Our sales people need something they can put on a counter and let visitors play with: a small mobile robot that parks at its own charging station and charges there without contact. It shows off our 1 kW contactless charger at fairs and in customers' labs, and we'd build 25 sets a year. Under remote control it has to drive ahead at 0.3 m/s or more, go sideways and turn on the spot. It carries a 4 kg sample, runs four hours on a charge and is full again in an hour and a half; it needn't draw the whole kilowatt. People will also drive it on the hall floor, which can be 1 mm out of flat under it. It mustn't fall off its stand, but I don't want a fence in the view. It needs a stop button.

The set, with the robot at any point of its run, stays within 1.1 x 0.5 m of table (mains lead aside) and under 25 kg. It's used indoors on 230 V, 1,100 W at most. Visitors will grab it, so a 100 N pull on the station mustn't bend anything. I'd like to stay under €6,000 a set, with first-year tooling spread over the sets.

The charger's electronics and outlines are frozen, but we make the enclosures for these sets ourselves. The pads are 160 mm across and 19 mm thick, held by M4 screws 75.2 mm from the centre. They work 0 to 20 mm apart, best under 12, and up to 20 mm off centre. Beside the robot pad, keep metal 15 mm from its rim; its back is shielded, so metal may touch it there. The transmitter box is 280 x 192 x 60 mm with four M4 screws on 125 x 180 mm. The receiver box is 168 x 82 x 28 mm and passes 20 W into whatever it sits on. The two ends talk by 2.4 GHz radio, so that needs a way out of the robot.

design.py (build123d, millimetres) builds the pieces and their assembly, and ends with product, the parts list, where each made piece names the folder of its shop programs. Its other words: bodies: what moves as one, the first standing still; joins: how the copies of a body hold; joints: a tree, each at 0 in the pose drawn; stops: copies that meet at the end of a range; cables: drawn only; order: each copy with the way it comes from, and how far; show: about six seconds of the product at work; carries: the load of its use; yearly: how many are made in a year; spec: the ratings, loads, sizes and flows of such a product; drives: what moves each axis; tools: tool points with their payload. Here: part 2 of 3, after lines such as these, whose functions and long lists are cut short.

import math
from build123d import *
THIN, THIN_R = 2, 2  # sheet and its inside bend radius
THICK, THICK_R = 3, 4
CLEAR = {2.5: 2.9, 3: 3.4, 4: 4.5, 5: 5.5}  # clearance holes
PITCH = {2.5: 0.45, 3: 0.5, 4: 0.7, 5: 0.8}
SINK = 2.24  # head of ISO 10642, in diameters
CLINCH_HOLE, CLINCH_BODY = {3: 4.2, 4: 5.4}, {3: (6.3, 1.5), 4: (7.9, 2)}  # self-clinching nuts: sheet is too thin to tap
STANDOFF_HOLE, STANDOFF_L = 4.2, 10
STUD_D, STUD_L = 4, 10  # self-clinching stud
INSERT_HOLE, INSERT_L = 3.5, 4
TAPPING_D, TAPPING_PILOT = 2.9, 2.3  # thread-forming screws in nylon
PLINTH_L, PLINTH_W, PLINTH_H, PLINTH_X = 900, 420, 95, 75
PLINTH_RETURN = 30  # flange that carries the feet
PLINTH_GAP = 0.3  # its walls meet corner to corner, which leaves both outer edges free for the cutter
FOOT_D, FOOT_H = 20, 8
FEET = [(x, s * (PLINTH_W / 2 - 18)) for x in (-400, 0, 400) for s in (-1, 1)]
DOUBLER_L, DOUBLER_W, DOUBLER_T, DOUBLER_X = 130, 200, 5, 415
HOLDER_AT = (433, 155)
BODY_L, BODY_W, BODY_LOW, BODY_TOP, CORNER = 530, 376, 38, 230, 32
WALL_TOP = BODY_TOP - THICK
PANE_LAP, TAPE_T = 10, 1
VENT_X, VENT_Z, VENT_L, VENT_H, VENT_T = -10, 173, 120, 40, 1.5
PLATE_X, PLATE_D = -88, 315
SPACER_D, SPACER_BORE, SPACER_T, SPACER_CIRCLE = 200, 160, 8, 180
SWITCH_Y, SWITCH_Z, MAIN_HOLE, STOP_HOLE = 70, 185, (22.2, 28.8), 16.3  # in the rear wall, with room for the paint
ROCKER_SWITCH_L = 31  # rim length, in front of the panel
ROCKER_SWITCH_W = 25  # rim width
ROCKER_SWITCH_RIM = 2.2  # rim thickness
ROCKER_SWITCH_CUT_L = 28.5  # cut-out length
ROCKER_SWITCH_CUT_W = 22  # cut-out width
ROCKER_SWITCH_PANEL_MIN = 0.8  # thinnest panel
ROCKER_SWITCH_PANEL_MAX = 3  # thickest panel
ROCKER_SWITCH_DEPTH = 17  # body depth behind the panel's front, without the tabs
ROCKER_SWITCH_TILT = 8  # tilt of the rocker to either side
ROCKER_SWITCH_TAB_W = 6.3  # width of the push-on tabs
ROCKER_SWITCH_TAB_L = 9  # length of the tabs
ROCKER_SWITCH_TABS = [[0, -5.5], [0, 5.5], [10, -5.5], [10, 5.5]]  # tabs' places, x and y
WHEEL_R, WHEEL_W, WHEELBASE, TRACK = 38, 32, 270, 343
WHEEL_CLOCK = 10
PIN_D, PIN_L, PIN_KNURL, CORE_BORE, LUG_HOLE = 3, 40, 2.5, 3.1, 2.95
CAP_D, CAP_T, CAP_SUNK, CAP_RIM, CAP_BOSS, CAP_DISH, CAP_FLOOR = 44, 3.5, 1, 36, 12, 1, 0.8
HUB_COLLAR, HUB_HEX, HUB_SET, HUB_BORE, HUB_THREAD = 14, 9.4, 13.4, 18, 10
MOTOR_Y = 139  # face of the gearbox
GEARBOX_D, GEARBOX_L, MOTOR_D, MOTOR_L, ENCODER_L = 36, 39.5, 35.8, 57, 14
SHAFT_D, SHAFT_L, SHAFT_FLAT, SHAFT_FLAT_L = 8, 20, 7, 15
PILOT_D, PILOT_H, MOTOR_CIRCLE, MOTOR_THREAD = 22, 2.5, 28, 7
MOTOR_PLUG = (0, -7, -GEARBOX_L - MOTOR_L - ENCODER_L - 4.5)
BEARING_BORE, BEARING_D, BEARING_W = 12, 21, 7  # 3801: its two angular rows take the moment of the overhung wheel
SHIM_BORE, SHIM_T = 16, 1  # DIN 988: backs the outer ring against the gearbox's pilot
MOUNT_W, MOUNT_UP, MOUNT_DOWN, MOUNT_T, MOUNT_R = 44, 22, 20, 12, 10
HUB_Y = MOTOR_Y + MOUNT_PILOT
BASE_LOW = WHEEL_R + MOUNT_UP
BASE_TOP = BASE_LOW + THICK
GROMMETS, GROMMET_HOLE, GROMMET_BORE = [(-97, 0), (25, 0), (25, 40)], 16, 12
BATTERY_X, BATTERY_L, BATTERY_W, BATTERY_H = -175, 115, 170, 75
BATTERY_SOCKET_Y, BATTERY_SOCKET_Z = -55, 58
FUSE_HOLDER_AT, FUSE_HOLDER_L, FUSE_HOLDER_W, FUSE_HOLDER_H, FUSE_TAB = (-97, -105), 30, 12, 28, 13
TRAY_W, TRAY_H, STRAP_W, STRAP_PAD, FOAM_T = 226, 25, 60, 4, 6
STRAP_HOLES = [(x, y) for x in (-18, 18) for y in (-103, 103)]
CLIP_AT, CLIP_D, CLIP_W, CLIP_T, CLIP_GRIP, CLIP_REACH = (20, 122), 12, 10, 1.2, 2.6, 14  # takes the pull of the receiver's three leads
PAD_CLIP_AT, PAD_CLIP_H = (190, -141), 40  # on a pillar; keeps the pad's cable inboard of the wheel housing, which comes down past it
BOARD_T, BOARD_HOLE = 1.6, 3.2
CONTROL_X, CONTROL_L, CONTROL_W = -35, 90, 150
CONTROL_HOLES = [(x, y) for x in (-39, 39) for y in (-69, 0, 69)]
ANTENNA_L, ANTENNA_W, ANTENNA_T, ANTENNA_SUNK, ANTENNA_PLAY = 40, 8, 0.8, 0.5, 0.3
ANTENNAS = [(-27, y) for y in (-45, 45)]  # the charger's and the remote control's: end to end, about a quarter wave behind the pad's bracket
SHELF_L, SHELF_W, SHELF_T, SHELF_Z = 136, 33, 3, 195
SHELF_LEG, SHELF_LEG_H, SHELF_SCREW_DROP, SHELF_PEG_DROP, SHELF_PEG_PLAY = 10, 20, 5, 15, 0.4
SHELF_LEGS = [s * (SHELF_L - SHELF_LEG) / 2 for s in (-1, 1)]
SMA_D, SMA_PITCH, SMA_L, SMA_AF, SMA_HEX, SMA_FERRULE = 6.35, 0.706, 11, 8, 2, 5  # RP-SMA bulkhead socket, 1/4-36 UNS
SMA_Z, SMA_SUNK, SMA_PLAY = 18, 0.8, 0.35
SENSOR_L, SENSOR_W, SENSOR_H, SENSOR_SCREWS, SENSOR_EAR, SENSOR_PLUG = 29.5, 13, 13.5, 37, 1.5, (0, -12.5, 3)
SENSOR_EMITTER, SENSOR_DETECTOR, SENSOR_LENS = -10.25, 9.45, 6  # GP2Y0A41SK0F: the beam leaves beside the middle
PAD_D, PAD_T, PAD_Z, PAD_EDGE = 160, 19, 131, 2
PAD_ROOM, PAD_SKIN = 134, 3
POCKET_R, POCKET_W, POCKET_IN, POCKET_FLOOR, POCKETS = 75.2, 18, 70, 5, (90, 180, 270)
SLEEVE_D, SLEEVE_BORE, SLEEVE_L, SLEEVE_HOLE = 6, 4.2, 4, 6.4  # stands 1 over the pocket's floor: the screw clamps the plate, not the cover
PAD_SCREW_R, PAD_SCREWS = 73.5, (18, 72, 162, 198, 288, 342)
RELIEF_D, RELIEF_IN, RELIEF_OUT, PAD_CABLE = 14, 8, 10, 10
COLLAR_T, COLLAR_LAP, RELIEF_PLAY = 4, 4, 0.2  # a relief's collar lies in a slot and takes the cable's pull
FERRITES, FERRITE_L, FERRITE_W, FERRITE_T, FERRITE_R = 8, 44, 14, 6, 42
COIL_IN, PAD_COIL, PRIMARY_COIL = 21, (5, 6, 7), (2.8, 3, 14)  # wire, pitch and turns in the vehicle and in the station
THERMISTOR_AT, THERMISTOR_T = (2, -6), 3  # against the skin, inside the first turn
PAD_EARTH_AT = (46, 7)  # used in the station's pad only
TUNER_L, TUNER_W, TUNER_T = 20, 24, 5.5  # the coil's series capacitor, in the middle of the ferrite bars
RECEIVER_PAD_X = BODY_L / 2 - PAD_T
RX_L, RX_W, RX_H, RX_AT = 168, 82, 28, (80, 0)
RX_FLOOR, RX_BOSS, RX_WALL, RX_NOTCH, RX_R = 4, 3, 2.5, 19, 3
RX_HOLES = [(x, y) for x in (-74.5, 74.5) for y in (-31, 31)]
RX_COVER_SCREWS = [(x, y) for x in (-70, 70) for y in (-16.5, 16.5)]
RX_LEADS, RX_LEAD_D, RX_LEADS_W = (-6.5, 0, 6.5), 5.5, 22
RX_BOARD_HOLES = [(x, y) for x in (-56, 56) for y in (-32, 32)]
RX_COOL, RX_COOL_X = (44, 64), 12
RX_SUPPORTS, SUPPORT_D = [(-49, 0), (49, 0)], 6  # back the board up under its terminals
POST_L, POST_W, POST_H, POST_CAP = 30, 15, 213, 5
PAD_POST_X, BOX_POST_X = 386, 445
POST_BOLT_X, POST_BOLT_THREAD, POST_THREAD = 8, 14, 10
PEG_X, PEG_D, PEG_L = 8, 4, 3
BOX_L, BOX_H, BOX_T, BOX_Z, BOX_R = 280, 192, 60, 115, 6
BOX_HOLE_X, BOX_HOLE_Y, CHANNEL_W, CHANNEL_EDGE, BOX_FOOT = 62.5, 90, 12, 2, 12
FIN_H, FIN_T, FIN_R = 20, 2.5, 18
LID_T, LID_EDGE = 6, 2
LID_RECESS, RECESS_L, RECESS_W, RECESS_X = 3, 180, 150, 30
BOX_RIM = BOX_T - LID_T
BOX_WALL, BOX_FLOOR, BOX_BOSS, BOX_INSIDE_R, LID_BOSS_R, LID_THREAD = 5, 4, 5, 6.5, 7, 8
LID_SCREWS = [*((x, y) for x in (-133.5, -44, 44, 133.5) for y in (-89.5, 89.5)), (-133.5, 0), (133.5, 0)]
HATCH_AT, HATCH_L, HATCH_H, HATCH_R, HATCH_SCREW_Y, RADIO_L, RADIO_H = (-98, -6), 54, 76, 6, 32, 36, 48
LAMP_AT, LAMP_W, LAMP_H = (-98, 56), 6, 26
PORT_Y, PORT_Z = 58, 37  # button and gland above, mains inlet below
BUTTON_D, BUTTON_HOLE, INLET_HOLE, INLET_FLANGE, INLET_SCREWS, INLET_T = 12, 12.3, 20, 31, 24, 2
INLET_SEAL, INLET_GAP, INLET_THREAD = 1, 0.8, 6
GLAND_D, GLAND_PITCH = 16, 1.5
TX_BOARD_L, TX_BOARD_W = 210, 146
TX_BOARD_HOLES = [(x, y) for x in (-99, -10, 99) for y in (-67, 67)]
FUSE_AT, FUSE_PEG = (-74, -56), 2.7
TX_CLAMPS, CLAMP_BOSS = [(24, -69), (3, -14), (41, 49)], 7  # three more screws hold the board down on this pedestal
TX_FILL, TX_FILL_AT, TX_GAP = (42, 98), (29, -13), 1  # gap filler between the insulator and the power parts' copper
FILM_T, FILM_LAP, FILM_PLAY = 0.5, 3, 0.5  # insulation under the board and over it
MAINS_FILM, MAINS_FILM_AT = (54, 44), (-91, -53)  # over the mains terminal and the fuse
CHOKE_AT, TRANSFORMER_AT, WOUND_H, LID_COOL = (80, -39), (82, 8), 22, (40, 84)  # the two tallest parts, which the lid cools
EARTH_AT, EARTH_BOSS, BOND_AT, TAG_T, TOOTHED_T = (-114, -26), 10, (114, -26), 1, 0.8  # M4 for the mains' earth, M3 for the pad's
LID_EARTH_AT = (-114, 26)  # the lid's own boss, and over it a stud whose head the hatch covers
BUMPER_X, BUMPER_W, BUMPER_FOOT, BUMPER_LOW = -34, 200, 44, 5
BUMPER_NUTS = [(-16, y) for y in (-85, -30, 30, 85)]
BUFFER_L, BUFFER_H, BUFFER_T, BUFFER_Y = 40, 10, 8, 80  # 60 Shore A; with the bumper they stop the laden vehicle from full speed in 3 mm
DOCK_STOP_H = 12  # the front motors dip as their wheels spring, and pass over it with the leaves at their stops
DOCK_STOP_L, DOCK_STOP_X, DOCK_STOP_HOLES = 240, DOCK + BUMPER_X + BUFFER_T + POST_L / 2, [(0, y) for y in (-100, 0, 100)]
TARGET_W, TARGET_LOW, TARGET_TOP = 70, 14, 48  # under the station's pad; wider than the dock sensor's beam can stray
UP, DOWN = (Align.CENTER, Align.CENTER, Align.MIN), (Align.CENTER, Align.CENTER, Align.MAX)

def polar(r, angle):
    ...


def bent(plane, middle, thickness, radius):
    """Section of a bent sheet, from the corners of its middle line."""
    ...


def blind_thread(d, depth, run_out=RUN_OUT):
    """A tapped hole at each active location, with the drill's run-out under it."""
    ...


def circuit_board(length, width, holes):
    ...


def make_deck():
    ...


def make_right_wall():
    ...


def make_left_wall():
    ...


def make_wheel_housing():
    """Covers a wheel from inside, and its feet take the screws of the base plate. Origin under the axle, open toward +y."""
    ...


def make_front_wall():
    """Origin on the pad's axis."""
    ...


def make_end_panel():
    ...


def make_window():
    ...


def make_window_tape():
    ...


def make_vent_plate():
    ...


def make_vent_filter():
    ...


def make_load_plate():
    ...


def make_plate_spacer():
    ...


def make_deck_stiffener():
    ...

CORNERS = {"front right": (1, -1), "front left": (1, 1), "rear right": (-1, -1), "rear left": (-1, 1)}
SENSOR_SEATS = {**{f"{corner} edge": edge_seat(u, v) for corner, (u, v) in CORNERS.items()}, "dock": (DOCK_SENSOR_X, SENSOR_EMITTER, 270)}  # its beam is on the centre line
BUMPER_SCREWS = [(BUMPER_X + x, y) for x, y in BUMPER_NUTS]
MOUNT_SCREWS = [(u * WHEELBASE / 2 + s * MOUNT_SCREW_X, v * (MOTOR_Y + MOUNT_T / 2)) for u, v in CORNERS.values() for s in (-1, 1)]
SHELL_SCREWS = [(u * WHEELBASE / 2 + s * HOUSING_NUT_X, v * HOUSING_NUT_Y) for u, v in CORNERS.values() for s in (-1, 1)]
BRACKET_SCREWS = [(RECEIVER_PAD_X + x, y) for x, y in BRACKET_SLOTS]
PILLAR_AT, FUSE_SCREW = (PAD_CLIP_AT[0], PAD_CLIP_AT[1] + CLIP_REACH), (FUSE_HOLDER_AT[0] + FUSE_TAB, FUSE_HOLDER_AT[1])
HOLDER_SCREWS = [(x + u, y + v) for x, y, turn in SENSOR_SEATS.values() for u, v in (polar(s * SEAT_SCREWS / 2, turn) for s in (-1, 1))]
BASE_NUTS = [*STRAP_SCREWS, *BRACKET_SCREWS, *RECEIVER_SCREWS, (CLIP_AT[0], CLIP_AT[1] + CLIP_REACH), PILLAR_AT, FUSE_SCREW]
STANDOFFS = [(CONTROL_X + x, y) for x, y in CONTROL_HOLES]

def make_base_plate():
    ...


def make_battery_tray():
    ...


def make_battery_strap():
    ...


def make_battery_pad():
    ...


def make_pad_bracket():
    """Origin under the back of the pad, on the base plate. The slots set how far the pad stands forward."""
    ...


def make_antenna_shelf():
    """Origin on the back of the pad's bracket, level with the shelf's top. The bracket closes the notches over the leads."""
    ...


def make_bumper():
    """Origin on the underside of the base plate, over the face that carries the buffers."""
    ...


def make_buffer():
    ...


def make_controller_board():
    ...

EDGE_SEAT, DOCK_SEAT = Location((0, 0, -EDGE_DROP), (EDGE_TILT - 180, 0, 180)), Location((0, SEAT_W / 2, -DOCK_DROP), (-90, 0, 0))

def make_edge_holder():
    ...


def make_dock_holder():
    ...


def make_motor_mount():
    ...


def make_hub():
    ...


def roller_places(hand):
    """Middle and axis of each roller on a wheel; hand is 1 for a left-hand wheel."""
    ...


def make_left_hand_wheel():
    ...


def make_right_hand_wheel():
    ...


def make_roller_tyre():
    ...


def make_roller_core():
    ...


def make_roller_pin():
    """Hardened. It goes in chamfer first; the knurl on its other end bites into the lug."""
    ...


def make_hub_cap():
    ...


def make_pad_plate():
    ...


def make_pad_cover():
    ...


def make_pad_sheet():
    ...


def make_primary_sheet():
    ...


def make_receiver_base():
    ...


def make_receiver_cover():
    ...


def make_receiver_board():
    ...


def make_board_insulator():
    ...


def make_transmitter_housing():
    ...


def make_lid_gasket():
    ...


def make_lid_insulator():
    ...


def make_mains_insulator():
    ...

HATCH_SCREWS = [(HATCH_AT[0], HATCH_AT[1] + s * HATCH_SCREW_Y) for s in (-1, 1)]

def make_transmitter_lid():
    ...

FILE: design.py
def make_radio_hatch():
    with BuildPart() as hatch:
        with BuildSketch():
            RectangleRounded(HATCH_L - 1, HATCH_H - 1, HATCH_R - 0.5)
            with GridLocations(0, 2 * HATCH_SCREW_Y, 1, 2):
                Circle(CLEAR[3] / 2, mode=Mode.SUBTRACT)
        extrude(amount=THIN)
    return hatch.part


def make_lamp_window():
    with BuildPart() as window:
        with BuildSketch():
            SlotOverall(LAMP_H - 0.2, LAMP_W - 0.2, rotation=90)
        extrude(amount=LID_T)
    return window.part


def make_transmitter_board():
    with BuildPart() as board:
        add(circuit_board(TX_BOARD_L, TX_BOARD_W, TX_BOARD_HOLES + TX_CLAMPS))
        with Locations(FUSE_AT):
            Cylinder(FUSE_PEG / 2, BOARD_T, align=UP, mode=Mode.SUBTRACT)
    return board.part


# ======== stand
POSTS = [(PAD_POST_X, 0), (BOX_POST_X, -BOX_HOLE_X), (BOX_POST_X, BOX_HOLE_X)]
POST_BOLTS = [(x + s * POST_BOLT_X, y) for x, y in POSTS for s in (-1, 1)]
DOCK_STOP_SCREWS = [(DOCK_STOP_X + x, y) for x, y in DOCK_STOP_HOLES]
PAD_POST_HOLES = (PAD_Z - POCKET_R, PAD_Z + POCKET_R)
BOX_POST_HOLES = (BOX_Z - BOX_HOLE_Y, BOX_Z + BOX_HOLE_Y)


def post(side, heights):
    """Flat bar, tapped in the narrow face on that side."""
    with BuildPart() as bar:
        Box(POST_L, POST_W, POST_H, align=UP)
        with Locations(*[Location((side * POST_L / 2, 0, z), (0, side * 90, 0)) for z in heights]):
            blind_thread(4, POST_THREAD)
        with Locations(*[Location((s * POST_BOLT_X, 0, 0), (180, 0, 0)) for s in (-1, 1)]):
            blind_thread(5, POST_BOLT_THREAD)
        with Locations((-PEG_X, 0, POST_H), (PEG_X, 0, POST_H)):
            Cylinder(PEG_D / 2, PEG_L, align=DOWN, mode=Mode.SUBTRACT)
    return bar.part


def make_pad_post():
    return post(-1, PAD_POST_HOLES)


def make_box_post():
    return post(1, BOX_POST_HOLES)


def make_post_cap():
    with BuildPart() as cap:
        with BuildSketch():
            RectangleRounded(POST_L, POST_W + 1, 1.5)
        extrude(amount=POST_CAP)
        fillet(cap.edges().group_by(Axis.Z)[-1], 1)
        with GridLocations(2 * PEG_X, 0, 2, 1):
            Cylinder(PEG_D / 2 - 0.1, PEG_L - 0.5, align=DOWN)
    return cap.part


def make_dock_stop():
    """Flat bar, lying across the plinth between the wheels; the motors pass over it."""
    with BuildPart() as bar:
        Box(POST_L, DOCK_STOP_L, DOCK_STOP_H, align=UP)
        with Locations(*DOCK_STOP_HOLES):
            Cylinder(4 / 2, DOCK_STOP_H, align=UP, mode=Mode.SUBTRACT)  # M4
    return bar.part


def make_dock_target():
    with BuildPart() as target:
        with BuildSketch():
            RectangleRounded(TARGET_W, TARGET_TOP - TARGET_LOW, 3)
        extrude(amount=THIN)
    return target.part


def make_plinth():
    """A folded tray, open below. Origin in the middle of its top."""
    x, y, top, low = (PLINTH_L - THIN) / 2, (PLINTH_W - THIN) / 2, -THIN / 2, FOOT_H - PLINTH_H
    toe, bend = PLINTH_W / 2 - PLINTH_RETURN, THIN + THIN_R + 0.5
    across = [(-toe, low - top), (-y, low - top), (-y, top), (y, top), (y, low - top), (toe, low - top)]
    with BuildPart() as tray:
        extrude(bent(Plane.YZ, across, THIN, THIN_R), PLINTH_L / 2 - bend, both=True)
        extrude(bent(Plane.XZ, [(-x, low), (-x, top), (x, top), (x, low)], THIN, THIN_R), PLINTH_W / 2 - bend, both=True)
        with Locations((0, 0, low / 2)):  # between their bends the four walls reach into the corners
            with GridLocations(0, 2 * y, 1, 2):
                Box(PLINTH_L - 2 * (THIN + PLINTH_GAP), THIN, -low - 2 * bend)
            with GridLocations(2 * x, 0, 2, 1):
                Box(THIN, PLINTH_W - 2 * (THIN + PLINTH_GAP), -low - 2 * bend)
        for spots, d in ((POST_BOLTS, 5), (DOCK_STOP_SCREWS, 4)):
            with Locations(*[(u - PLINTH_X, v) for u, v in spots]):
                Cylinder(CLEAR[d] / 2, THIN, align=DOWN, mode=Mode.SUBTRACT)
    return tray.part


def make_post_doubler():
    with BuildPart() as plate:
        with BuildSketch():
            RectangleRounded(DOUBLER_L, DOUBLER_W, 8)
            with Locations(*[(x - DOUBLER_X, y) for x, y in POST_BOLTS]):
                Circle(CLEAR[5] / 2, mode=Mode.SUBTRACT)
        extrude(amount=DOUBLER_T)
    return plate.part


# ======== bought parts
SOCKET = {2.5: (1.5, 2), 3: (2, 2.5), 4: (2.5, 3), 5: (3, 4)}  # keys of flat or round heads, and of cap heads


def screw(kind, d, length):
    """Socket screw: ISO4762 cap, ISO7380 button or ISO10642 countersunk head; ISO4026 has none."""
    r, tip = d / 2, 0.1 * d
    head = {"ISO4762": [(0.75 * d + 0.5, 0), (0.75 * d + 0.5, 0.9 * d), (0.65 * d + 0.5, d), (0, d)],
            "ISO7380": [(0.95 * d, 0), (0.95 * d, 0.1 * d), (0.75 * d, 0.38 * d), (0.42 * d, 0.55 * d), (0, 0.55 * d)],
            "ISO10642": [(SINK * r, 0), (0, 0)], "ISO4026": [(0, 0)]}[kind]
    neck = r - SINK * r if kind == "ISO10642" else 0
    key = d / 2 if kind == "ISO4026" else SOCKET[d][kind == "ISO4762"]
    with BuildPart() as bolt:
        with BuildSketch(Plane.XZ):
            Polygon((0, -length), (r - tip, -length), (r, tip - length), (r, neck), *head, align=None)
        revolve(axis=Axis.Z)
        with BuildSketch(Plane.XY.offset(head[-1][1])):
            RegularPolygon(key / 2, 6, major_radius=False)
        extrude(amount=-0.42 * d, mode=Mode.SUBTRACT)
    return bolt.part


def tapping_screw(length):
    r = TAPPING_D / 2
    with BuildPart() as bolt:
        with BuildSketch(Plane.XZ):
            Polygon((0, -length), (0.3, -length), (r, 2.3 - length), (r, 0), (2.75, 0), (2.75, 1.4), (1.8, 2.4), (0, 2.4), align=None)
        revolve(axis=Axis.Z)
        with Locations(Location((0, 0, 2.4)), Location((0, 0, 2.4), (0, 0, 90))):
            Box(3, 0.7, 1.5, align=DOWN, mode=Mode.SUBTRACT)
    return bolt.part


def sleeve(bore, *steps):
    """A ring from (diameter, from z, to z) steps."""
    with BuildPart() as ring:
        for d, z0, z1 in steps:
            with Locations((0, 0, z0)):
                Cylinder(d / 2, z1 - z0, align=UP)
        if bore:
            Cylinder(bore / 2, 200, mode=Mode.SUBTRACT)
    return ring.part


def block(length, width, height):
    with BuildPart() as piece:
        Box(length, width, height, align=UP)
    return piece.part


def clinch_nut(d):
    across, height = CLINCH_BODY[d]
    return sleeve(d, (CLINCH_HOLE[d], -0.9, 0), (across, 0, height))


def make_earth_nut():
    with BuildPart() as nut:
        with BuildSketch():
            RegularPolygon(7 / 2, 6, major_radius=False)
            Circle(STUD_D / 2, mode=Mode.SUBTRACT)
        extrude(amount=0.8 * STUD_D)
    return nut.part


def make_rubber_foot():
    with BuildPart() as foot:
        Cone(0.42 * FOOT_D, FOOT_D / 2, FOOT_H, align=DOWN)
    return foot.part


def make_gearbox():
    with BuildPart() as box:
        Cylinder(GEARBOX_D / 2, GEARBOX_L, align=DOWN)
        chamfer(box.edges().filter_by(GeomType.CIRCLE), 0.4)
        Cylinder(PILOT_D / 2, PILOT_H, align=UP)
        with PolarLocations(MOTOR_CIRCLE / 2, 4, 45):
            Cylinder(3 / 2, MOTOR_THREAD, align=DOWN, mode=Mode.SUBTRACT)
        Cylinder(SHAFT_D / 2 + 0.1, 2 * MOTOR_THREAD, mode=Mode.SUBTRACT)
    return box.part


def make_motor():
    with BuildPart() as motor:
        with Locations((0, 0, -GEARBOX_L)):
            Cylinder(MOTOR_D / 2, MOTOR_L, align=DOWN)
        fillet(motor.edges().group_by(Axis.Z)[0], 1)
        with Locations((0, 0, -GEARBOX_L - MOTOR_L)):
            Cylinder(0.45 * MOTOR_D, ENCODER_L, align=DOWN)  # encoder under its cap
        with Locations(MOTOR_PLUG):  # six-way socket
            Box(15, 5, 5, align=UP)
            Box(13, 3.6, 3.5, align=UP, mode=Mode.SUBTRACT)
    return motor.part


def make_motor_shaft():
    with BuildPart() as shaft:
        with Locations((0, 0, -MOTOR_THREAD)):
            Cylinder(SHAFT_D / 2, SHAFT_L + MOTOR_THREAD, align=UP)
        chamfer(shaft.edges().group_by(Axis.Z)[-1], 0.4)
        with Locations((SHAFT_FLAT, 0, SHAFT_L)):
            Box(SHAFT_D, SHAFT_D, SHAFT_FLAT_L, align=DOWN, mode=Mode.SUBTRACT)
    return shaft.part


def make_battery():
    with BuildPart() as pack:
        Box(BATTERY_L, BATTERY_W, BATTERY_H, align=UP)
        fillet(pack.edges().filter_by(Axis.Z), 6)
        with Locations((BATTERY_L / 2, BATTERY_SOCKET_Y, BATTERY_SOCKET_Z)):  # one keyed XT60 socket for load and charge
            Box(8, 19, 11)
            Box(8, 16, 8, mode=Mode.SUBTRACT)
    return pack.part


def make_fuse_holder():
    """Its leads leave along y."""
    with BuildPart() as holder:
        Box(FUSE_HOLDER_W, FUSE_HOLDER_L, FUSE_HOLDER_H / 2, align=UP)
        Box(FUSE_HOLDER_W, 0.6 * FUSE_HOLDER_L, FUSE_HOLDER_H, align=UP)  # cap over the fuse
        with BuildSketch():
            with Locations((FUSE_TAB / 2, 0)):
                SlotCenterToCenter(FUSE_TAB, FUSE_HOLDER_W - 1)
            with Locations((FUSE_TAB, 0)):
                Circle(CLEAR[4] / 2, mode=Mode.SUBTRACT)
        extrude(amount=THIN)
    return holder.part


def make_range_sensor():
    """Origin on its back; it looks along +z."""
    with BuildPart() as sensor:
        with BuildSketch():
            SlotCenterToCenter(SENSOR_SCREWS, 7.5)
            with GridLocations(SENSOR_SCREWS, 0, 2, 1):
                Circle(3.2 / 2, mode=Mode.SUBTRACT)
        extrude(amount=SENSOR_EAR)
        Box(SENSOR_L, SENSOR_W, 6.3, align=UP)
        Box(SENSOR_L, 8.4, SENSOR_H, align=UP)
        with Locations((SENSOR_EMITTER, 0, SENSOR_H), (SENSOR_DETECTOR, 0, SENSOR_H)):
            Cylinder(SENSOR_LENS / 2, 0.5, align=DOWN, mode=Mode.SUBTRACT)
        with Locations(SENSOR_PLUG):  # three-way socket
            Box(10, 7, 5, align=(Align.CENTER, Align.MIN, Align.CENTER))
            Box(8, 8, 3.4, mode=Mode.SUBTRACT)
    return sensor.part


def make_antenna_socket():
    """Origin on the face of its hexagon that bears on the wall."""
    with BuildPart() as jack:
        Cylinder(SMA_D / 2, SMA_L, align=UP)
        chamfer(jack.edges().group_by(Axis.Z)[-1], 0.4)
        with BuildSketch():
            RegularPolygon(SMA_AF / 2, 6, major_radius=False)
        extrude(amount=-SMA_HEX)
        Cylinder(1.25, SMA_HEX + SMA_FERRULE, align=DOWN)  # crimped onto the pigtail
        with Locations((0, 0, SMA_L)):
            Cylinder(2.3, 2, align=DOWN, mode=Mode.SUBTRACT)
            Cylinder(0.45, 2, align=DOWN)
    return jack.part


def make_antenna_socket_nut():
    with BuildPart() as nut:
        with BuildSketch():
            RegularPolygon(SMA_AF / 2, 6, major_radius=False)
            Circle(SMA_D / 2, mode=Mode.SUBTRACT)
        extrude(amount=SMA_HEX)
    return nut.part


def coil_radii(pitch, turns):
    """The spiral's half turns, from the inside out."""
    return [COIL_IN + k * pitch / 2 for k in range(2 * turns)]


def litz_coil(wire, pitch, turns):
    """Litz wire, laid as a flat spiral against the skin of a pad's cover; in the pad's coordinates."""
    z = PAD_T - PAD_SKIN - wire / 2
    with BuildPart() as coil:
        with BuildLine(Plane.XY.offset(z)) as spiral:
            for k, r in enumerate(coil_radii(pitch, turns)):
                CenterArc(((k % 2 - 1) * pitch / 2, 0), r, k % 2 * 180, 180)
        with BuildSketch(Plane.XZ):
            with Locations((COIL_IN - pitch / 2, z)):
                Circle(wire / 2)
        sweep(path=spiral.wire())
    return coil.part


def relief_foot(width):
    """Origin on the outside of the wall; the cable leaves along +z."""
    with BuildPart() as foot:
        Box(RELIEF_D, width, RELIEF_IN, align=DOWN)
        with BuildSketch(Plane.YZ):
            with Locations((0, COLLAR_T / 2 - RELIEF_IN)):
                SlotOverall(width + 2 * COLLAR_LAP, COLLAR_T)
        extrude(amount=RELIEF_D / 2, both=True)
    return foot.part


def make_strain_relief():
    with BuildPart() as relief:
        add(relief_foot(RELIEF_D))
        Cylinder(RELIEF_D / 2, RELIEF_OUT, align=UP)
        with Locations(*[(0, s * (RELIEF_D / 2 + 1), z) for s in (-1, 1) for z in (4.5, 7.5)]):
            Box(RELIEF_D, RELIEF_D, 1, mode=Mode.SUBTRACT)
        Cylinder(RELIEF_D / 2 - 1, RELIEF_OUT, align=UP)
        Cylinder(PAD_CABLE / 2, 3 * RELIEF_OUT, mode=Mode.SUBTRACT)  # moulded onto the sheath
    return relief.part


def make_lead_relief():
    with BuildPart() as relief:
        add(relief_foot(RX_LEADS_W))
        with Locations(*[(0, y) for y in RX_LEADS]):
            Cylinder(RX_LEAD_D / 2, 3 * RELIEF_IN, mode=Mode.SUBTRACT)
    return relief.part


def make_clip_pillar():
    with BuildPart() as pillar:
        with BuildSketch():
            RegularPolygon(7 / 2, 6, major_radius=False)
        extrude(amount=PAD_CLIP_H)
        Cylinder(4 / 2, 6, align=DOWN)
        with Locations((0, 0, PAD_CLIP_H)):
            Cylinder(4 / 2, 8, align=DOWN, mode=Mode.SUBTRACT)
    return pillar.part


def cable_clip(bore):
    """Drawn closed; the leads run along y."""
    loop, bend, end = (bore + CLIP_T) / 2, 1 + CLIP_T / 2, CLIP_REACH + CLIP_W / 2
    middle, leg = bore / 2 + CLIP_T, CLIP_GRIP - CLIP_T / 2
    fall = math.degrees(math.asin((middle - leg - bend) / (loop + bend)))
    knee = polar(loop + bend, fall)[0]
    with BuildPart() as clip:
        with BuildLine(Plane.XZ) as band:
            Line((end, CLIP_T / 2), (0, CLIP_T / 2))
            CenterArc((0, middle), loop, -90, -270 - fall)
            CenterArc((knee, leg + bend), bend, 180 - fall, 90 + fall)
            Line((knee, leg), (end, leg))
        with BuildSketch(Plane((end, 0, CLIP_T / 2), (0, 1, 0), (-1, 0, 0))):
            Rectangle(CLIP_W, CLIP_T)
        sweep(path=band.line)
        with Locations((CLIP_REACH, 0)):
            Cylinder(2.2, 10, mode=Mode.SUBTRACT)
        fillet(clip.edges().filter_by(Axis.Z).group_by(Axis.X)[-1], 0.4 * CLIP_W)
    return clip.part


def make_cable_gland():
    with BuildPart() as gland:
        Cylinder(GLAND_D / 2, 8, align=DOWN)
        Cylinder(9.5, 21, align=UP)
        fillet(gland.edges().group_by(Axis.Z)[-1], 3.5)
        with BuildSketch(Plane.XY, Plane.XY.offset(9)):
            RegularPolygon(10, 6, major_radius=False)
        extrude(amount=6)
        Cylinder(PAD_CABLE / 2 + 0.1, 60, mode=Mode.SUBTRACT)
    return gland.part


def make_mains_inlet():
    with BuildPart() as inlet:
        with BuildSketch():
            RectangleRounded(INLET_FLANGE, INLET_FLANGE, 3)
            with GridLocations(INLET_SCREWS, INLET_SCREWS, 2, 2):
                Circle(CLEAR[3] / 2, mode=Mode.SUBTRACT)
        extrude(amount=INLET_T)
        Cylinder(11, 22, align=UP)
        with Locations(*[Rot(Z=a) * Location((11, 0, 17), (0, 90, 0)) for a in (30, 150, 270)]):
            Cylinder(1.2, 3)  # bayonet pins
        Cylinder(INLET_HOLE / 2 - 0.2, 8, align=DOWN)
        add(make_inlet_insert(), mode=Mode.SUBTRACT)
        Cylinder(9.5, 60, mode=Mode.SUBTRACT)
    return inlet.part


def make_inlet_gasket():
    with BuildPart() as gasket:
        with BuildSketch():
            RectangleRounded(INLET_FLANGE, INLET_FLANGE, 3)
            Circle(INLET_HOLE / 2, mode=Mode.SUBTRACT)
            with GridLocations(INLET_SCREWS, INLET_SCREWS, 2, 2):
                Circle(CLEAR[3] / 2, mode=Mode.SUBTRACT)
        extrude(amount=-INLET_SEAL)
    return gasket.part


def make_inlet_insert():
    with BuildPart() as insert:
        with Locations((0, 0, -8)):
            Cylinder(9.5, 27, align=UP)
        Cylinder(10.2, 4, align=UP)  # collar that keeps it in the shell
        with Locations((0, 0, 19)):
            with PolarLocations(4.5, 3, 90):
                Cylinder(2.5, 8, align=DOWN, mode=Mode.SUBTRACT)
                Cylinder(1, 31, align=DOWN)  # live, neutral and earth pins
    return insert.part


def make_button_body():
    with BuildPart() as body:
        Cylinder(8.5, 3, align=UP)
        fillet(body.edges().group_by(Axis.Z)[-1], 1.5)
        Cylinder(BUTTON_D / 2, 16, align=DOWN)
        with Locations((0, 0, -4)):
            Cylinder(5.1, 8, align=UP, mode=Mode.SUBTRACT)
        with Locations((-2.5, 0, -16), (2.5, 0, -16)):
            Box(0.5, 2.8, 5, align=DOWN)
    return body.part


def make_button_cap():
    with BuildPart() as cap:
        with Locations((0, 0, -2)):
            Cylinder(5, 7, align=UP)
        fillet(cap.edges().group_by(Axis.Z)[-1], 1.5)
    return cap.part


def ring_terminal(d):
    with BuildPart() as tag:
        with BuildSketch():
            Circle(d + 0.3)
            with Locations((0, -7)):
                Rectangle(4, 14)
            Circle(d / 2 + 0.15, mode=Mode.SUBTRACT)
        extrude(amount=TAG_T)
        with Locations(Location((0, -10, 2), (90, 0, 0))):
            Cylinder(1.9, 8)
    return tag.part


def make_stop_body():
    with BuildPart() as body:
        Cylinder(10, 5, align=UP)
        fillet(body.edges().group_by(Axis.Z)[-1], 1.2)
        Cylinder(8, 10, align=DOWN)
        with Locations((0, 0, -10)):
            Box(11, 11, 18, align=DOWN)  # contact block
        with Locations((0, -3.5, -28), (0, 3.5, -28)):
            Box(2.8, 0.5, 6, align=DOWN)
        with Locations((0, 0, 5)):
            Cylinder(6.7, 10, mode=Mode.SUBTRACT)
    return body.part


def make_stop_head():
    with BuildPart() as head:
        with Locations((0, 0, 13)):
            Cylinder(15, 14, align=UP)
        fillet(head.edges().group_by(Axis.Z)[-1], 7)
        with Locations((0, 0, 4)):
            Cylinder(6.6, 10, align=UP)
    return head.part


def make_rocker_switch_housing():
    with BuildPart() as housing:
        with Locations((0, 0, ROCKER_SWITCH_RIM / 2)):
            Box(ROCKER_SWITCH_L, ROCKER_SWITCH_W, ROCKER_SWITCH_RIM)
        fillet(housing.edges().filter_by(Axis.Z), 1)
        chamfer(housing.faces().sort_by(Axis.Z)[-1].edges(), 0.5)
        with Locations((0, 0, -ROCKER_SWITCH_DEPTH / 2)):
            Box(ROCKER_SWITCH_CUT_L - 0.3, ROCKER_SWITCH_CUT_W - 0.3, ROCKER_SWITCH_DEPTH)
        with BuildSketch(Plane.XZ):  # snap wedges at both ends; their slopes take every panel thickness
            end = ROCKER_SWITCH_CUT_L / 2 - 0.2
            Polygon((end, -ROCKER_SWITCH_PANEL_MIN), (end + 0.75, -ROCKER_SWITCH_PANEL_MAX - 0.4), (end, -ROCKER_SWITCH_DEPTH * 0.65), align=None)
            mirror(about=Plane.YZ)
        extrude(amount=ROCKER_SWITCH_CUT_W * 0.22, both=True)
        with Locations((0, 0, -2.5 - ROCKER_SWITCH_L / 10)):  # well for the rocker
            Box(ROCKER_SWITCH_CUT_L - 2.3, ROCKER_SWITCH_CUT_W - 1.7, ROCKER_SWITCH_L, align=(Align.CENTER, Align.CENTER, Align.MIN), mode=Mode.SUBTRACT)
        with Locations(Location((0, 0, ROCKER_SWITCH_RIM / 2), (90, 0, 0))):
            Cylinder(0.65, ROCKER_SWITCH_CUT_W - 0.8, mode=Mode.SUBTRACT)  # the rocker's pivots snap in here
        with Locations(*[(x, y, -ROCKER_SWITCH_DEPTH - ROCKER_SWITCH_TAB_L / 2) for x, y in ROCKER_SWITCH_TABS]):
            Box(0.8, ROCKER_SWITCH_TAB_W, ROCKER_SWITCH_TAB_L)
        with Locations(*[Location((x, y, -ROCKER_SWITCH_DEPTH - ROCKER_SWITCH_TAB_L * 0.6), (0, 90, 0)) for x, y in ROCKER_SWITCH_TABS]):
            Cylinder(ROCKER_SWITCH_TAB_W / 7, 2, mode=Mode.SUBTRACT)
    return housing.part


def make_rocker_switch_rocker():
    r, slope = ROCKER_SWITCH_CUT_L / 2 - 1.3, math.tan(math.radians(ROCKER_SWITCH_TILT))
    top = ROCKER_SWITCH_RIM / 2 + 0.3  # height of the V's bottom above the pivot
    with BuildPart() as level:
        with BuildSketch(Plane.XZ):
            Circle(r)
            Polygon((0, top), (r, top + r * slope), (r, -2), (-r, -2), (-r, top + r * slope), align=None, mode=Mode.INTERSECT)
        extrude(amount=ROCKER_SWITCH_CUT_W / 2 - 1, both=True)
        with Locations(Location((0, 0, 0), (90, 0, 0))):
            Cylinder(0.6, ROCKER_SWITCH_CUT_W - 0.9)
        with BuildSketch(Plane(Location((0.55 * r, 0, top + 0.55 * r * slope), (0, -ROCKER_SWITCH_TILT, 0)))):
            Rectangle(r * 0.4, 0.6)  # I: on
        extrude(amount=-0.2, mode=Mode.SUBTRACT)
        with BuildSketch(Plane(Location((-0.55 * r, 0, top + 0.55 * r * slope), (0, ROCKER_SWITCH_TILT, 0)))):
            Circle(r * 0.2)  # O: off
            Circle(r * 0.2 - 0.5, mode=Mode.SUBTRACT)
        extrude(amount=-0.2, mode=Mode.SUBTRACT)
    with BuildPart() as rocker:
        with Locations(Location((0, 0, ROCKER_SWITCH_RIM / 2), (0, -ROCKER_SWITCH_TILT, 0))):
            add(level.part)
    return rocker.part


def make_lead_holder():
    with BuildPart() as holder:
        Box(10, 16, 38, align=UP)
        fillet(holder.edges().filter_by(Axis.Z), 1.5)
        with Locations(Location((0, 0, 35), (0, 90, 0))):
            Cylinder(4.5, 10, mode=Mode.SUBTRACT)
    return holder.part


# ======== where things stand
def frame(origin, x_dir, z_dir):
    return Location(Plane(origin, x_dir, z_dir))


def at(place, spots, z):
    return [place * Pos(x, y, z) for x, y in spots]


def under(place, spots, z):
    return [place * Pos(x, y, z) * Rot(X=180) for x, y in spots]


TOP = Pos(Z=PLINTH_H)
SIDES = [TOP * frame((VENT_X, s * BODY_W / 2, VENT_Z), (1, 0, 0), (0, s, 0)) for s in (-1, 1)]
NOSE = TOP * frame((BODY_L / 2, 0, PAD_Z), (0, 1, 0), (1, 0, 0))
STOP, SWITCH = (TOP * frame((-BODY_L / 2, s * SWITCH_Y, SWITCH_Z), x_dir, (-1, 0, 0)) for s, x_dir in ((-1, (0, -1, 0)), (1, (0, 0, 1))))
BUMPER = TOP * Pos(BUMPER_X, 0, BASE_LOW)
AXLES = [TOP * Pos(u * WHEELBASE / 2, 0, WHEEL_R) * Rot(Z=90 + 90 * v) * Rot(X=90) for u, v in CORNERS.values()]
HANDS = [-u * v for u, v in CORNERS.values()]  # each top roller points at the middle of the vehicle
MOTORS = [axle * Pos(Z=MOTOR_Y) for axle in AXLES]
SPINDLES = [axle * Rot(Z=WHEEL_CLOCK) for axle in AXLES]
WHEELS = [spindle * Pos(Z=TRACK / 2) for spindle in SPINDLES]
ROLLER_PLACES = [wheel * place for wheel, hand in zip(WHEELS, HANDS) for place in roller_places(hand)]
BATTERY = TOP * Pos(BATTERY_X, 0, BASE_TOP + THIN)
CONTROLLER = TOP * Pos(CONTROL_X, 0, BASE_LOW + STANDOFF_L)
CLIP = TOP * Pos(*CLIP_AT, BASE_TOP) * Rot(Z=90)
PAD_CLIP = TOP * Pos(*PAD_CLIP_AT, BASE_TOP + PAD_CLIP_H) * Rot(Z=90)
FUSE_HOLDER = TOP * Pos(*FUSE_HOLDER_AT, BASE_TOP)
HOLDERS = [TOP * Pos(x, y, BASE_LOW) * Rot(Z=turn) for x, y, turn in SENSOR_SEATS.values()]
SENSORS = [holder * seat for holder, seat in zip(HOLDERS, [EDGE_SEAT] * 4 + [DOCK_SEAT])]
RECEIVER = TOP * frame((*RX_AT, BASE_TOP), (0, -1, 0), (0, 0, 1))
PADS = [TOP * frame((RECEIVER_PAD_X, 0, PAD_Z), (0, -1, 0), (1, 0, 0)), TOP * frame((PAD_POST_X - POST_L / 2, 0, PAD_Z), (0, 1, 0), (-1, 0, 0))]
RELIEFS = [*(pad * Pos(PAD_D / 2, 0, THIN + RELIEF_D / 2) * Rot(Y=90) for pad in PADS), RECEIVER * Pos(RX_L / 2, 0, RX_FLOOR + RELIEF_D / 2) * Rot(Y=90)]
ANTENNA_SOCKET = RECEIVER * Pos(0, RX_W / 2 - RX_WALL + SMA_SUNK, SMA_Z) * Rot(X=-90)
SHELF = TOP * Pos(RECEIVER_PAD_X - THICK, 0, SHELF_Z)
LEAD_RELIEF = RECEIVER * Pos(-RX_L / 2, 0, RX_FLOOR + RELIEF_D / 2) * Rot(Y=-90)
BOX = TOP * frame((BOX_POST_X + POST_L / 2, 0, BOX_Z), (0, 1, 0), (1, 0, 0))
LID = BOX * Pos(Z=BOX_T - LID_T)
TX_FLOOR = FIN_H + BOX_FLOOR
LID_GAP = BOX_RIM + LID_RECESS - FILM_T - (TX_FLOOR + BOX_BOSS + BOARD_T + WOUND_H)  # over the choke and the transformer

TX_BOARD, RX_BOARD = BOX * Pos(Z=TX_FLOOR + BOX_BOSS), RECEIVER * Pos(Z=RX_FLOOR + RX_BOSS)
BUTTON, INLET = (BOX * Pos(-BOX_L / 2 - gap, s * PORT_Y, PORT_Z) * Rot(Y=-90) for s, gap in ((1, 0), (-1, INLET_GAP)))
EARTHS = [TX_BOARD * Pos(*EARTH_AT), TX_BOARD * Pos(*LID_EARTH_AT) * Rot(Z=180), LID * Pos(*LID_EARTH_AT) * Rot(X=180)]  # the inlet's, and both ends of the lid's lead
BONDS = [TX_BOARD * Pos(*BOND_AT) * Rot(Z=180), PADS[1] * Pos(*PAD_EARTH_AT, THIN + CLINCH_BODY[3][1]) * Rot(Z=90)]
GLAND = BOX * Pos(BOX_L / 2, PORT_Y, PORT_Z) * Rot(Y=90)
PLATE_SCREWS = [(PLATE_X + x, y) for x, y in (polar(SPACER_CIRCLE / 2, a) for a in (0, 180, 90, 270))]
PAD_BACK_SCREWS = [polar(PAD_SCREW_R, a) for a in PAD_SCREWS]
PAD_HOLES = [polar(POCKET_R, a) for a in POCKETS]
PAD_SLEEVES = at(PADS[0], PAD_HOLES, THIN) + at(PADS[1], PAD_HOLES[::2], THIN)

if __name__ == "__main__":
    m4x12, m4x10, m4x8, m3x6 = screw("ISO4762", 4, 12), screw("ISO4762", 4, 10), screw("ISO7380", 4, 8), screw("ISO7380", 3, 6)
    insert = sleeve(2.5, (INSERT_HOLE, -INSERT_L, 0))
    left_hand, right_hand = make_left_hand_wheel(), make_right_hand_wheel()

    def copies(piece, places):
        return [place * piece for place in places]

    assembly = Compound(children=[
        TOP * Pos(X=PLINTH_X) * make_plinth(),  # Plinth-1
        *copies(make_rubber_foot(), at(Pos(X=PLINTH_X), FEET, FOOT_H)),  # Rubber foot
        TOP * Pos(DOUBLER_X, 0, -THIN - DOUBLER_T) * make_post_doubler(),  # Post doubler-1
        TOP * Pos(*POSTS[0]) * make_pad_post(),  # Pad post-1
        *copies(make_box_post(), at(TOP, POSTS[1:], 0)),  # Box post
        *copies(make_post_cap(), at(TOP, POSTS, POST_H)),  # Post cap
        *copies(screw("ISO4762", 5, 20), under(TOP, POST_BOLTS, -THIN - DOUBLER_T)),  # Post bolt
        TOP * Pos(X=DOCK_STOP_X) * make_dock_stop(),  # Dock stop-1
        *copies(m4x12, under(TOP, DOCK_STOP_SCREWS, -THIN)),  # Dock stop screw
        TOP * frame((PAD_POST_X - POST_L / 2, 0, (TARGET_LOW + TARGET_TOP) / 2), (0, 1, 0), (-1, 0, 0)) * make_dock_target(),  # Dock target-1
        TOP * Pos(*HOLDER_AT) * make_lead_holder(),  # Lead holder-1
        BOX * make_transmitter_housing(),  # Transmitter housing-1
        TX_BOARD * Pos(Z=-TX_GAP) * make_board_insulator(),  # Board insulator-1
        TX_BOARD * Pos(*TX_FILL_AT, FILM_T - TX_GAP) * block(*TX_FILL, TX_GAP - FILM_T),  # Transmitter thermal pad-1
        TX_BOARD * make_transmitter_board(),  # Transmitter board-1
        *copies(m3x6, at(TX_BOARD, TX_BOARD_HOLES + TX_CLAMPS, BOARD_T)),  # Transmitter board screw
        *copies(ring_terminal(4), EARTHS),  # Earth tag
        *copies(sleeve(4.3, (8, 0, TOOTHED_T)), [earth * Pos(Z=TAG_T) for earth in EARTHS]),  # Earth lock washer
        *copies(screw("ISO7380", 4, 6), [earth * Pos(Z=TAG_T + TOOTHED_T) for earth in EARTHS[:2]]),  # Earth screw
        EARTHS[2] * Pos(Z=THIN - LID_T) * sleeve(0, (STUD_D, 0, STUD_L)),  # Earth stud-1
        EARTHS[2] * Pos(Z=TAG_T + TOOTHED_T) * make_earth_nut(),  # Earth nut-1
        *copies(ring_terminal(3), BONDS),  # Bond tag
        *copies(sleeve(3.2, (6, 0, TOOTHED_T)), [bond * Pos(Z=TAG_T) for bond in BONDS]),  # Bond lock washer
        *copies(screw("ISO7380", 3, 5), [bond * Pos(Z=TAG_T + TOOTHED_T) for bond in BONDS]),  # Bond screw
        PADS[1] * Pos(*PAD_EARTH_AT, THIN) * clinch_nut(3),  # Bond nut-1
        INLET * make_inlet_gasket(),  # Inlet gasket-1
        INLET * make_mains_inlet(),  # Mains inlet-1
        INLET * make_inlet_insert(),  # Mains inlet insert-1
        *copies(screw("ISO7380", 3, 8), [INLET * Pos(Z=INLET_T) * spot for spot in GridLocations(INLET_SCREWS, INLET_SCREWS, 2, 2)]),  # Inlet screw
        BUTTON * make_button_body(),  # Charger button body-1
        BUTTON * make_button_cap(),  # Charger button cap-1
        BUTTON * sleeve(BUTTON_D, (16, -BOX_WALL - 3, -BOX_WALL)),  # Charger button nut-1
        GLAND * make_cable_gland(),  # Cable gland-1
        BOX * Pos(Z=BOX_RIM) * make_lid_gasket(),  # Lid gasket-1
        LID * make_transmitter_lid(),  # Transmitter lid-1
        LID * Pos(Z=LID_RECESS - FILM_T) * make_lid_insulator(),  # Lid insulator-1
        LID * Pos(*MAINS_FILM_AT, -FILM_T) * make_mains_insulator(),  # Mains insulator-1
        TX_BOARD * Pos(CHOKE_AT[0], (CHOKE_AT[1] + TRANSFORMER_AT[1]) / 2, BOARD_T + WOUND_H) * block(*LID_COOL, LID_GAP),  # Lid thermal pad-1
        LID * Pos(*HATCH_AT, LID_T - THIN) * make_radio_hatch(),  # Radio hatch-1
        *copies(screw("ISO7380", 3, 5), at(LID, HATCH_SCREWS, LID_T)),  # Hatch screw
        LID * Pos(*LAMP_AT) * make_lamp_window(),  # Lamp window-1
        *copies(screw("ISO10642", 3, 12), at(LID, LID_SCREWS, LID_T)),  # Lid screw
        *copies(screw("ISO4762", 4, 20), [BOX * Pos(Z=BOX_FOOT) * spot for spot in GridLocations(2 * BOX_HOLE_X, 2 * BOX_HOLE_Y, 2, 2)]),  # Box screw
        *copies(make_pad_plate(), PADS),  # Pad plate
        *copies(block(FERRITE_L, FERRITE_W, FERRITE_T), [pad * Pos(Z=THIN) * spot for pad in PADS for spot in PolarLocations(FERRITE_R, FERRITES, 180 / FERRITES)]),  # Ferrite bar
        PADS[0] * Pos(Z=THIN) * block(TUNER_L, TUNER_W, TUNER_T),  # Resonant capacitor-1
        PADS[1] * Pos(Z=THIN) * block(TUNER_L, TUNER_W, TUNER_T),  # Primary capacitor-1
        *copies(block(10, 4, THERMISTOR_T), [pad * Pos(*THERMISTOR_AT, PAD_T - PAD_SKIN - THERMISTOR_T) for pad in PADS]),  # Pad thermistor
        PADS[0] * Pos(Z=THIN + FERRITE_T) * make_pad_sheet(),  # Pad sheet-1
        PADS[1] * Pos(Z=THIN + FERRITE_T) * make_primary_sheet(),  # Primary sheet-1
        PADS[0] * litz_coil(*PAD_COIL),  # Pad coil-1
        PADS[1] * litz_coil(*PRIMARY_COIL),  # Primary coil-1
        *copies(make_pad_cover(), PADS),  # Pad cover
        *copies(insert, [place for pad in PADS for place in under(pad, PAD_BACK_SCREWS, THIN)]),  # Pad insert
        *copies(screw("ISO10642", 2.5, 6), [place for pad in PADS for place in under(pad, PAD_BACK_SCREWS, 0)]),  # Pad plate screw
        *copies(make_strain_relief(), RELIEFS),  # Strain relief
        LEAD_RELIEF * make_lead_relief(),  # Lead relief-1
        *copies(sleeve(SLEEVE_BORE, (SLEEVE_D, 0, SLEEVE_L)), PAD_SLEEVES),  # Pad sleeve
        *copies(m4x12, [place * Pos(Z=SLEEVE_L) for place in PAD_SLEEVES]),  # Pad screw
        TOP * Pos(Z=BASE_LOW) * make_base_plate(),  # Base plate-1
        *copies(sleeve(3, (STANDOFF_HOLE, 0, STANDOFF_L)), at(TOP, STANDOFFS, BASE_LOW)),  # Standoff
        *copies(sleeve(GROMMET_BORE, (GROMMET_HOLE + 2, -1.5, 0), (GROMMET_HOLE, 0, THICK), (GROMMET_HOLE + 4, THICK, THICK + 1.5)), at(TOP, GROMMETS, BASE_LOW)),  # Grommet
        *copies(clinch_nut(4), under(TOP, BASE_NUTS, BASE_LOW)),  # Base nut
        BUMPER * make_bumper(),  # Bumper-1
        *copies(clinch_nut(4), under(BUMPER, BUMPER_NUTS, -THICK)),  # Bumper nut
        *copies(make_buffer(), [TOP * frame((BUMPER_X, s * BUFFER_Y, BUMPER_LOW + BUFFER_H / 2), (0, 1, 0), (1, 0, 0)) for s in (-1, 1)]),  # Buffer
        *copies(m4x8, at(TOP, BUMPER_SCREWS, BASE_TOP)),  # Bumper screw
        *copies(make_motor_mount(), MOTORS),  # Motor mount
        *copies(m4x10, at(TOP, MOUNT_SCREWS, BASE_TOP)),  # Mount screw with thread lock
        *copies(make_gearbox(), MOTORS),  # Gearbox
        *copies(make_motor(), MOTORS),  # Motor with encoder
        *copies(make_motor_shaft(), [spindle * Pos(Z=MOTOR_Y) for spindle in SPINDLES]),  # Motor shaft
        *copies(screw("ISO4762", 3, 18), [motor * Pos(Z=MOUNT_T) * spot for motor in MOTORS for spot in PolarLocations(MOTOR_CIRCLE / 2, 4, 45)]),  # Motor screw
        *copies(sleeve(15.1, (BEARING_D, 0, BEARING_W)), [axle * Pos(Z=HUB_Y) for axle in AXLES]),  # Bearing outer ring
        *copies(sleeve(BEARING_BORE, (14.9, 0, BEARING_W)), [axle * Pos(Z=HUB_Y) for axle in AXLES]),  # Bearing inner ring
        *copies(sleeve(SHIM_BORE, (PILOT_D, -SHIM_T, 0)), [axle * Pos(Z=HUB_Y) for axle in AXLES]),  # Bearing shim
        *copies(make_hub(), [spindle * Pos(Z=HUB_Y) for spindle in SPINDLES]),  # Hub
        *copies(screw("ISO4026", 4, 5), [spindle * Pos(SHAFT_FLAT - SHAFT_D / 2 + 5, 0, HUB_Y + HUB_SET) * Rot(Y=90) for spindle in SPINDLES]),  # Set screw
        *copies(left_hand, [wheel for wheel, hand in zip(WHEELS, HANDS) if hand > 0]),  # Left-hand wheel
        *copies(right_hand, [wheel for wheel, hand in zip(WHEELS, HANDS) if hand < 0]),  # Right-hand wheel
        *copies(make_roller_core(), ROLLER_PLACES),  # Roller core
        *copies(make_roller_tyre(), ROLLER_PLACES),  # Roller tyre
        *copies(make_roller_pin(), [place * Pos(Z=-PIN_L / 2) for place in ROLLER_PLACES]),  # Roller pin
        *copies(make_hub_cap(), [wheel * Pos(Z=WHEEL_W / 2 - CAP_SUNK) for wheel in WHEELS]),  # Hub cap
        *copies(screw("ISO10642", 4, 20), [wheel * Pos(Z=WHEEL_W / 2 - CAP_SUNK + CAP_T) for wheel in WHEELS]),  # Wheel screw with thread lock
        BATTERY * Pos(Z=-THIN) * make_battery_tray(),  # Battery tray-1
        BATTERY * make_battery(),  # Battery-1
        BATTERY * Pos(Z=BATTERY_H + STRAP_PAD - FOAM_T) * make_battery_pad(),  # Battery pad-1
        BATTERY * make_battery_strap(),  # Battery strap-1
        *copies(m4x10, at(BATTERY, STRAP_HOLES, THIN)),  # Strap screw
        CONTROLLER * make_controller_board(),  # Controller board-1
        *copies(m3x6, at(CONTROLLER, CONTROL_HOLES, BOARD_T)),  # Controller screw
        RECEIVER * make_receiver_base(),  # Receiver base-1
        RECEIVER * Pos(RX_COOL_X, 0, RX_FLOOR) * block(*RX_COOL, RX_BOSS),  # Receiver thermal pad-1
        *copies(sleeve(0, (SUPPORT_D, 0, RX_BOSS)), at(RECEIVER, RX_SUPPORTS, RX_FLOOR)),  # Board support
        RX_BOARD * make_receiver_board(),  # Receiver board-1
        *copies(m3x6, at(RX_BOARD, RX_BOARD_HOLES, BOARD_T)),  # Receiver board screw
        RECEIVER * make_receiver_cover(),  # Receiver cover-1
        ANTENNA_SOCKET * make_antenna_socket(),  # Antenna socket-1
        ANTENNA_SOCKET * Pos(Z=RX_WALL - SMA_SUNK) * make_antenna_socket_nut(),  # Antenna socket nut-1
        *copies(insert, under(RECEIVER, RX_COVER_SCREWS, RX_FLOOR)),  # Receiver insert
        *copies(screw("ISO10642", 2.5, 8), under(RECEIVER, RX_COVER_SCREWS, 0)),  # Receiver cover screw
        *copies(m4x10, at(RECEIVER, RX_HOLES, RX_FLOOR)),  # Receiver screw
        CLIP * cable_clip(CLIP_D),  # Cable clip-1
        TOP * Pos(*PILLAR_AT, BASE_TOP) * make_clip_pillar(),  # Clip pillar-1
        PAD_CLIP * cable_clip(PAD_CABLE),  # Pad cable clip-1
        *copies(m4x8, [clip * Pos(CLIP_REACH, 0, CLIP_GRIP) for clip in (CLIP, PAD_CLIP)]),  # Clip screw
        FUSE_HOLDER * make_fuse_holder(),  # Fuse holder-1
        FUSE_HOLDER * Pos(FUSE_TAB, 0, THIN) * m4x8,  # Fuse holder screw-1
        *copies(make_edge_holder(), HOLDERS[:4]),  # Edge holder
        HOLDERS[4] * make_dock_holder(),  # Dock holder-1
        *copies(make_range_sensor(), SENSORS),  # Range sensor
        *copies(tapping_screw(6.5), [sensor * Pos(Z=SENSOR_EAR) * spot for sensor in SENSORS for spot in GridLocations(SENSOR_SCREWS, 0, 2, 1)]),  # Sensor screw
        *copies(tapping_screw(9.5), at(TOP, HOLDER_SCREWS, BASE_TOP)),  # Holder screw
        TOP * Pos(RECEIVER_PAD_X, 0, BASE_TOP) * make_pad_bracket(),  # Pad bracket-1
        *copies(clinch_nut(4), under(PADS[0], PAD_HOLES, -THICK)),  # Bracket nut
        *copies(m4x8, at(TOP, BRACKET_SCREWS, BASE_TOP + THICK)),  # Bracket screw with thread lock
        SHELF * make_antenna_shelf(),  # Antenna shelf-1
        *copies(tapping_screw(9.5), [SHELF * Pos(THICK, y, -SHELF_SCREW_DROP) * Rot(Y=90) for y in SHELF_LEGS]),  # Shelf screw
        SHELF * Pos(*ANTENNAS[0], -ANTENNA_SUNK) * block(ANTENNA_W, ANTENNA_L, ANTENNA_T),  # Charger antenna-1
        SHELF * Pos(*ANTENNAS[1], -ANTENNA_SUNK) * block(ANTENNA_W, ANTENNA_L, ANTENNA_T),  # Remote control antenna-1
        TOP * make_deck(),  # Deck-1
        TOP * make_right_wall(),  # Right wall-1
        TOP * make_left_wall(),  # Left wall-1
        *copies(make_wheel_housing(), [TOP * Pos(X=u * WHEELBASE / 2) * Rot(Z=90 - 90 * v) for u, v in CORNERS.values()]),  # Wheel housing
        *copies(clinch_nut(4), at(TOP, SHELL_SCREWS, BASE_TOP + THIN)),  # Clinch nut
        *copies(m4x8, under(TOP, SHELL_SCREWS, BASE_LOW)),  # Shell screw
        NOSE * Pos(Z=-THIN) * make_front_wall(),  # Front wall-1
        NOSE * make_end_panel(),  # End panel-1
        TOP * Pos(Z=WALL_TOP - TAPE_T) * make_window_tape(),  # Window tape-1
        TOP * Pos(Z=WALL_TOP - TAPE_T - THICK) * make_window(),  # Window-1
        *copies(make_vent_plate(), SIDES),  # Vent plate
        *copies(make_vent_filter(), [side * Pos(Z=-THIN - THICK) for side in SIDES]),  # Vent filter
        TOP * Pos(PLATE_X, 0, BODY_TOP) * make_plate_spacer(),  # Plate spacer-1
        TOP * Pos(PLATE_X, 0, BODY_TOP + SPACER_T) * make_load_plate(),  # Load plate-1
        TOP * Pos(PLATE_X, 0, WALL_TOP) * make_deck_stiffener(),  # Deck stiffener-1
        *copies(m4x10, under(TOP, PLATE_SCREWS[:2], WALL_TOP) + under(TOP, PLATE_SCREWS[2:], WALL_TOP - THIN)),  # Plate screw
        STOP * make_stop_body(),  # Stop button body-1
        STOP * make_stop_head(),  # Stop button head-1
        STOP * sleeve(16, (20, -THIN - 4, -THIN)),  # Stop button nut-1
        SWITCH * make_rocker_switch_housing(),  # Main switch body-1
        SWITCH * make_rocker_switch_rocker(),  # Main switch rocker-1
    ])


# ======== the product
def each(name, *numbers):
    """Names of copies: each("Pin", 4) the first four, each("Pin", 5, 8) the fifth to the eighth."""
    first, last = (1, *numbers)[-2:]
    return [f"{name}-{k}" for k in range(first, last + 1)]


def point(place, *xyz):
    return [round(v, 3) for v in (place * Pos(*xyz)).position]


def way(place, *xyz):
    return [round(v, 6) for v in (place * Pos(*xyz)).position - place.position]


def thread(d, start, end, male=False, pitch=None):
    return {"male": male, "d": d, "pitch": pitch or PITCH[d], "from": list(start), "to": list(end)}


def made(name, material, finish):
    return {name: {"folder": name.lower().replace(" ", "_").replace("-", "_"), "material": material, "finish": finish}}


def bought(what, *names, **more):
    return {name: {"bought": what, **more} for name in names}


def put(names, towards, travel, **more):
    return {"put": [names] if isinstance(names, str) else names, "from": list(towards), "travel": travel, **more}


def first(name):
    return {"put": [name]}


def cable(body, d, finish, *through):
    """through: (place, point, direction), both in the place's coordinates."""
    return {"d": d, "finish": finish, "through": [[body, point(place, *spot), way(place, *heading)] for place, spot, heading in through]}


SHEET, BAR, BLUE, GREY, BRIGHT = "aluminium 5052-H32", "aluminium 6061-T6", "#1a8fcb paint", "#7b7e80 paint", "stainless steel"
GEAR_MOTOR = "planetary gear motor 36 mm, 24 V, 110 rpm, 1.5 N m, encoder"
WHEEL_BEARING = "double-row angular contact ball bearing 3801-2Z, 12 x 21 x 7"
STOP_BUTTON = "latching emergency stop switch for a 16 mm hole, 30 mm mushroom, 1 NC, 3 A"
ROCKER = "rectangular rocker switch 31 x 25, cut-out 28.5 x 22, 2-pole, 16 A"
PUSH = "sealed panel push button 12 mm, momentary, red, 2 A"
DIPOLE = "self-adhesive dipole antenna 2.4 GHz 2 dBi, 40 x 8 x 0.8, with 1.13 mm coaxial lead"
BULKHEAD = "RP-SMA bulkhead socket with nut, on a 0.81 mm pigtail of 100 mm with MHF III plug"
MAINS = "circular mains inlet with square flange, 3 pins, 250 V 16 A, IP65"
X, Y, Z, BACK, RIGHT, BELOW = (1, 0, 0), (0, 1, 0), (0, 0, 1), (-1, 0, 0), (0, -1, 0), (0, 0, -1)
WHEEL_NAMES = ["Left-hand wheel-1", "Right-hand wheel-1", "Right-hand wheel-2", "Left-hand wheel-2"]
HOLDER_NAMES = [*each("Edge holder", 4), "Dock holder-1"]
ANTENNA_NAMES = ["Charger antenna-1", "Remote control antenna-1"]

pieces = {
    **made("Plinth", SHEET, "#b6b8b8 paint"), **made("Post doubler", SHEET, "aluminium"),
    **made("Pad post", BAR, "anodised aluminium"), **made("Box post", BAR, "anodised aluminium"), **made("Post cap", "resin", BLUE),
    **made("Dock stop", BAR, "anodised aluminium"), **made("Dock target", SHEET, "#b6b8b8 paint"), **made("Bumper", SHEET, "aluminium"), **made("Buffer", "rubber EPDM", "black rubber"),
    **made("Board insulator", "silicone", "pink rubber"), **made("Mains insulator", "PC V0", "black plastic"),
    **made("Transmitter housing", BAR, GREY), **made("Transmitter lid", BAR, GREY), **made("Lid gasket", "rubber EPDM", "black rubber"),
    **made("Radio hatch", "ABS V0", "#7b7e80 plastic"), **made("Lamp window", "acrylic", "clear"), **made("Transmitter board", "FR4", "green"),
    **made("Pad plate", SHEET, "aluminium"), **made("Pad sheet", "silicone", "grey rubber"), **made("Primary sheet", "silicone", "grey rubber"), **made("Pad cover", "PC V0", "#1b96dc paint"),
    **made("Lid insulator", "PC V0", "black plastic"), **made("Edge holder", "PA12", "black plastic"), **made("Dock holder", "PA12", "black plastic"), **made("Antenna shelf", "PA12", "black plastic"),
    **made("Base plate", SHEET, BLUE), **made("Motor mount", BAR, "aluminium"), **made("Hub", "stainless steel 303", "stainless steel"),
    **made("Left-hand wheel", "PA12", "black plastic"), **made("Right-hand wheel", "PA12", "black plastic"),
    **made("Roller core", "PA6", "white plastic"), **made("Roller tyre", "TPU", "black rubber"), **made("Roller pin", "alloy steel 42CrMo4", "blackened steel"),
    **made("Hub cap", BAR, "aluminium"),
    **made("Battery tray", SHEET, "aluminium"), **made("Battery strap", SHEET, "aluminium"), **made("Battery pad", "foam", "black foam"),
    **made("Controller board", "FR4", "green"), **made("Receiver board", "FR4", "green"),
    **made("Receiver base", BAR, "aluminium"), **made("Receiver cover", "PA12", "#a9abad plastic"), **made("Pad bracket", SHEET, "aluminium"),
    **made("Deck", SHEET, BLUE), **made("Right wall", SHEET, BLUE), **made("Left wall", SHEET, BLUE), **made("Wheel housing", SHEET, BLUE),
    **made("Front wall", "ABS", BLUE), **made("End panel", "ABS", "#666b6e plastic"), **made("Window", "acrylic", "clear"),
    **made("Window tape", "foam", "grey foam"), **made("Vent plate", SHEET, "aluminium"), **made("Vent filter", "foam", "black foam"),
    **made("Plate spacer", SHEET, BLUE), **made("Load plate", SHEET, BLUE), **made("Deck stiffener", SHEET, "aluminium"),
    # On the vehicle every screw in a metal thread, the set screws too, goes in with medium thread lock, and so do the dock stop's.
    # It cracks polycarbonate, so none is used at either pad: the pad screws and pad plate screws have a dry nylon patch.
    **bought("ISO4762 M4x10", "Mount screw with thread lock", "Strap screw", "Receiver screw", "Plate screw"), **bought("ISO7380 M4x8", "Bracket screw with thread lock", "Shell screw", "Clip screw", "Fuse holder screw", "Bumper screw"),
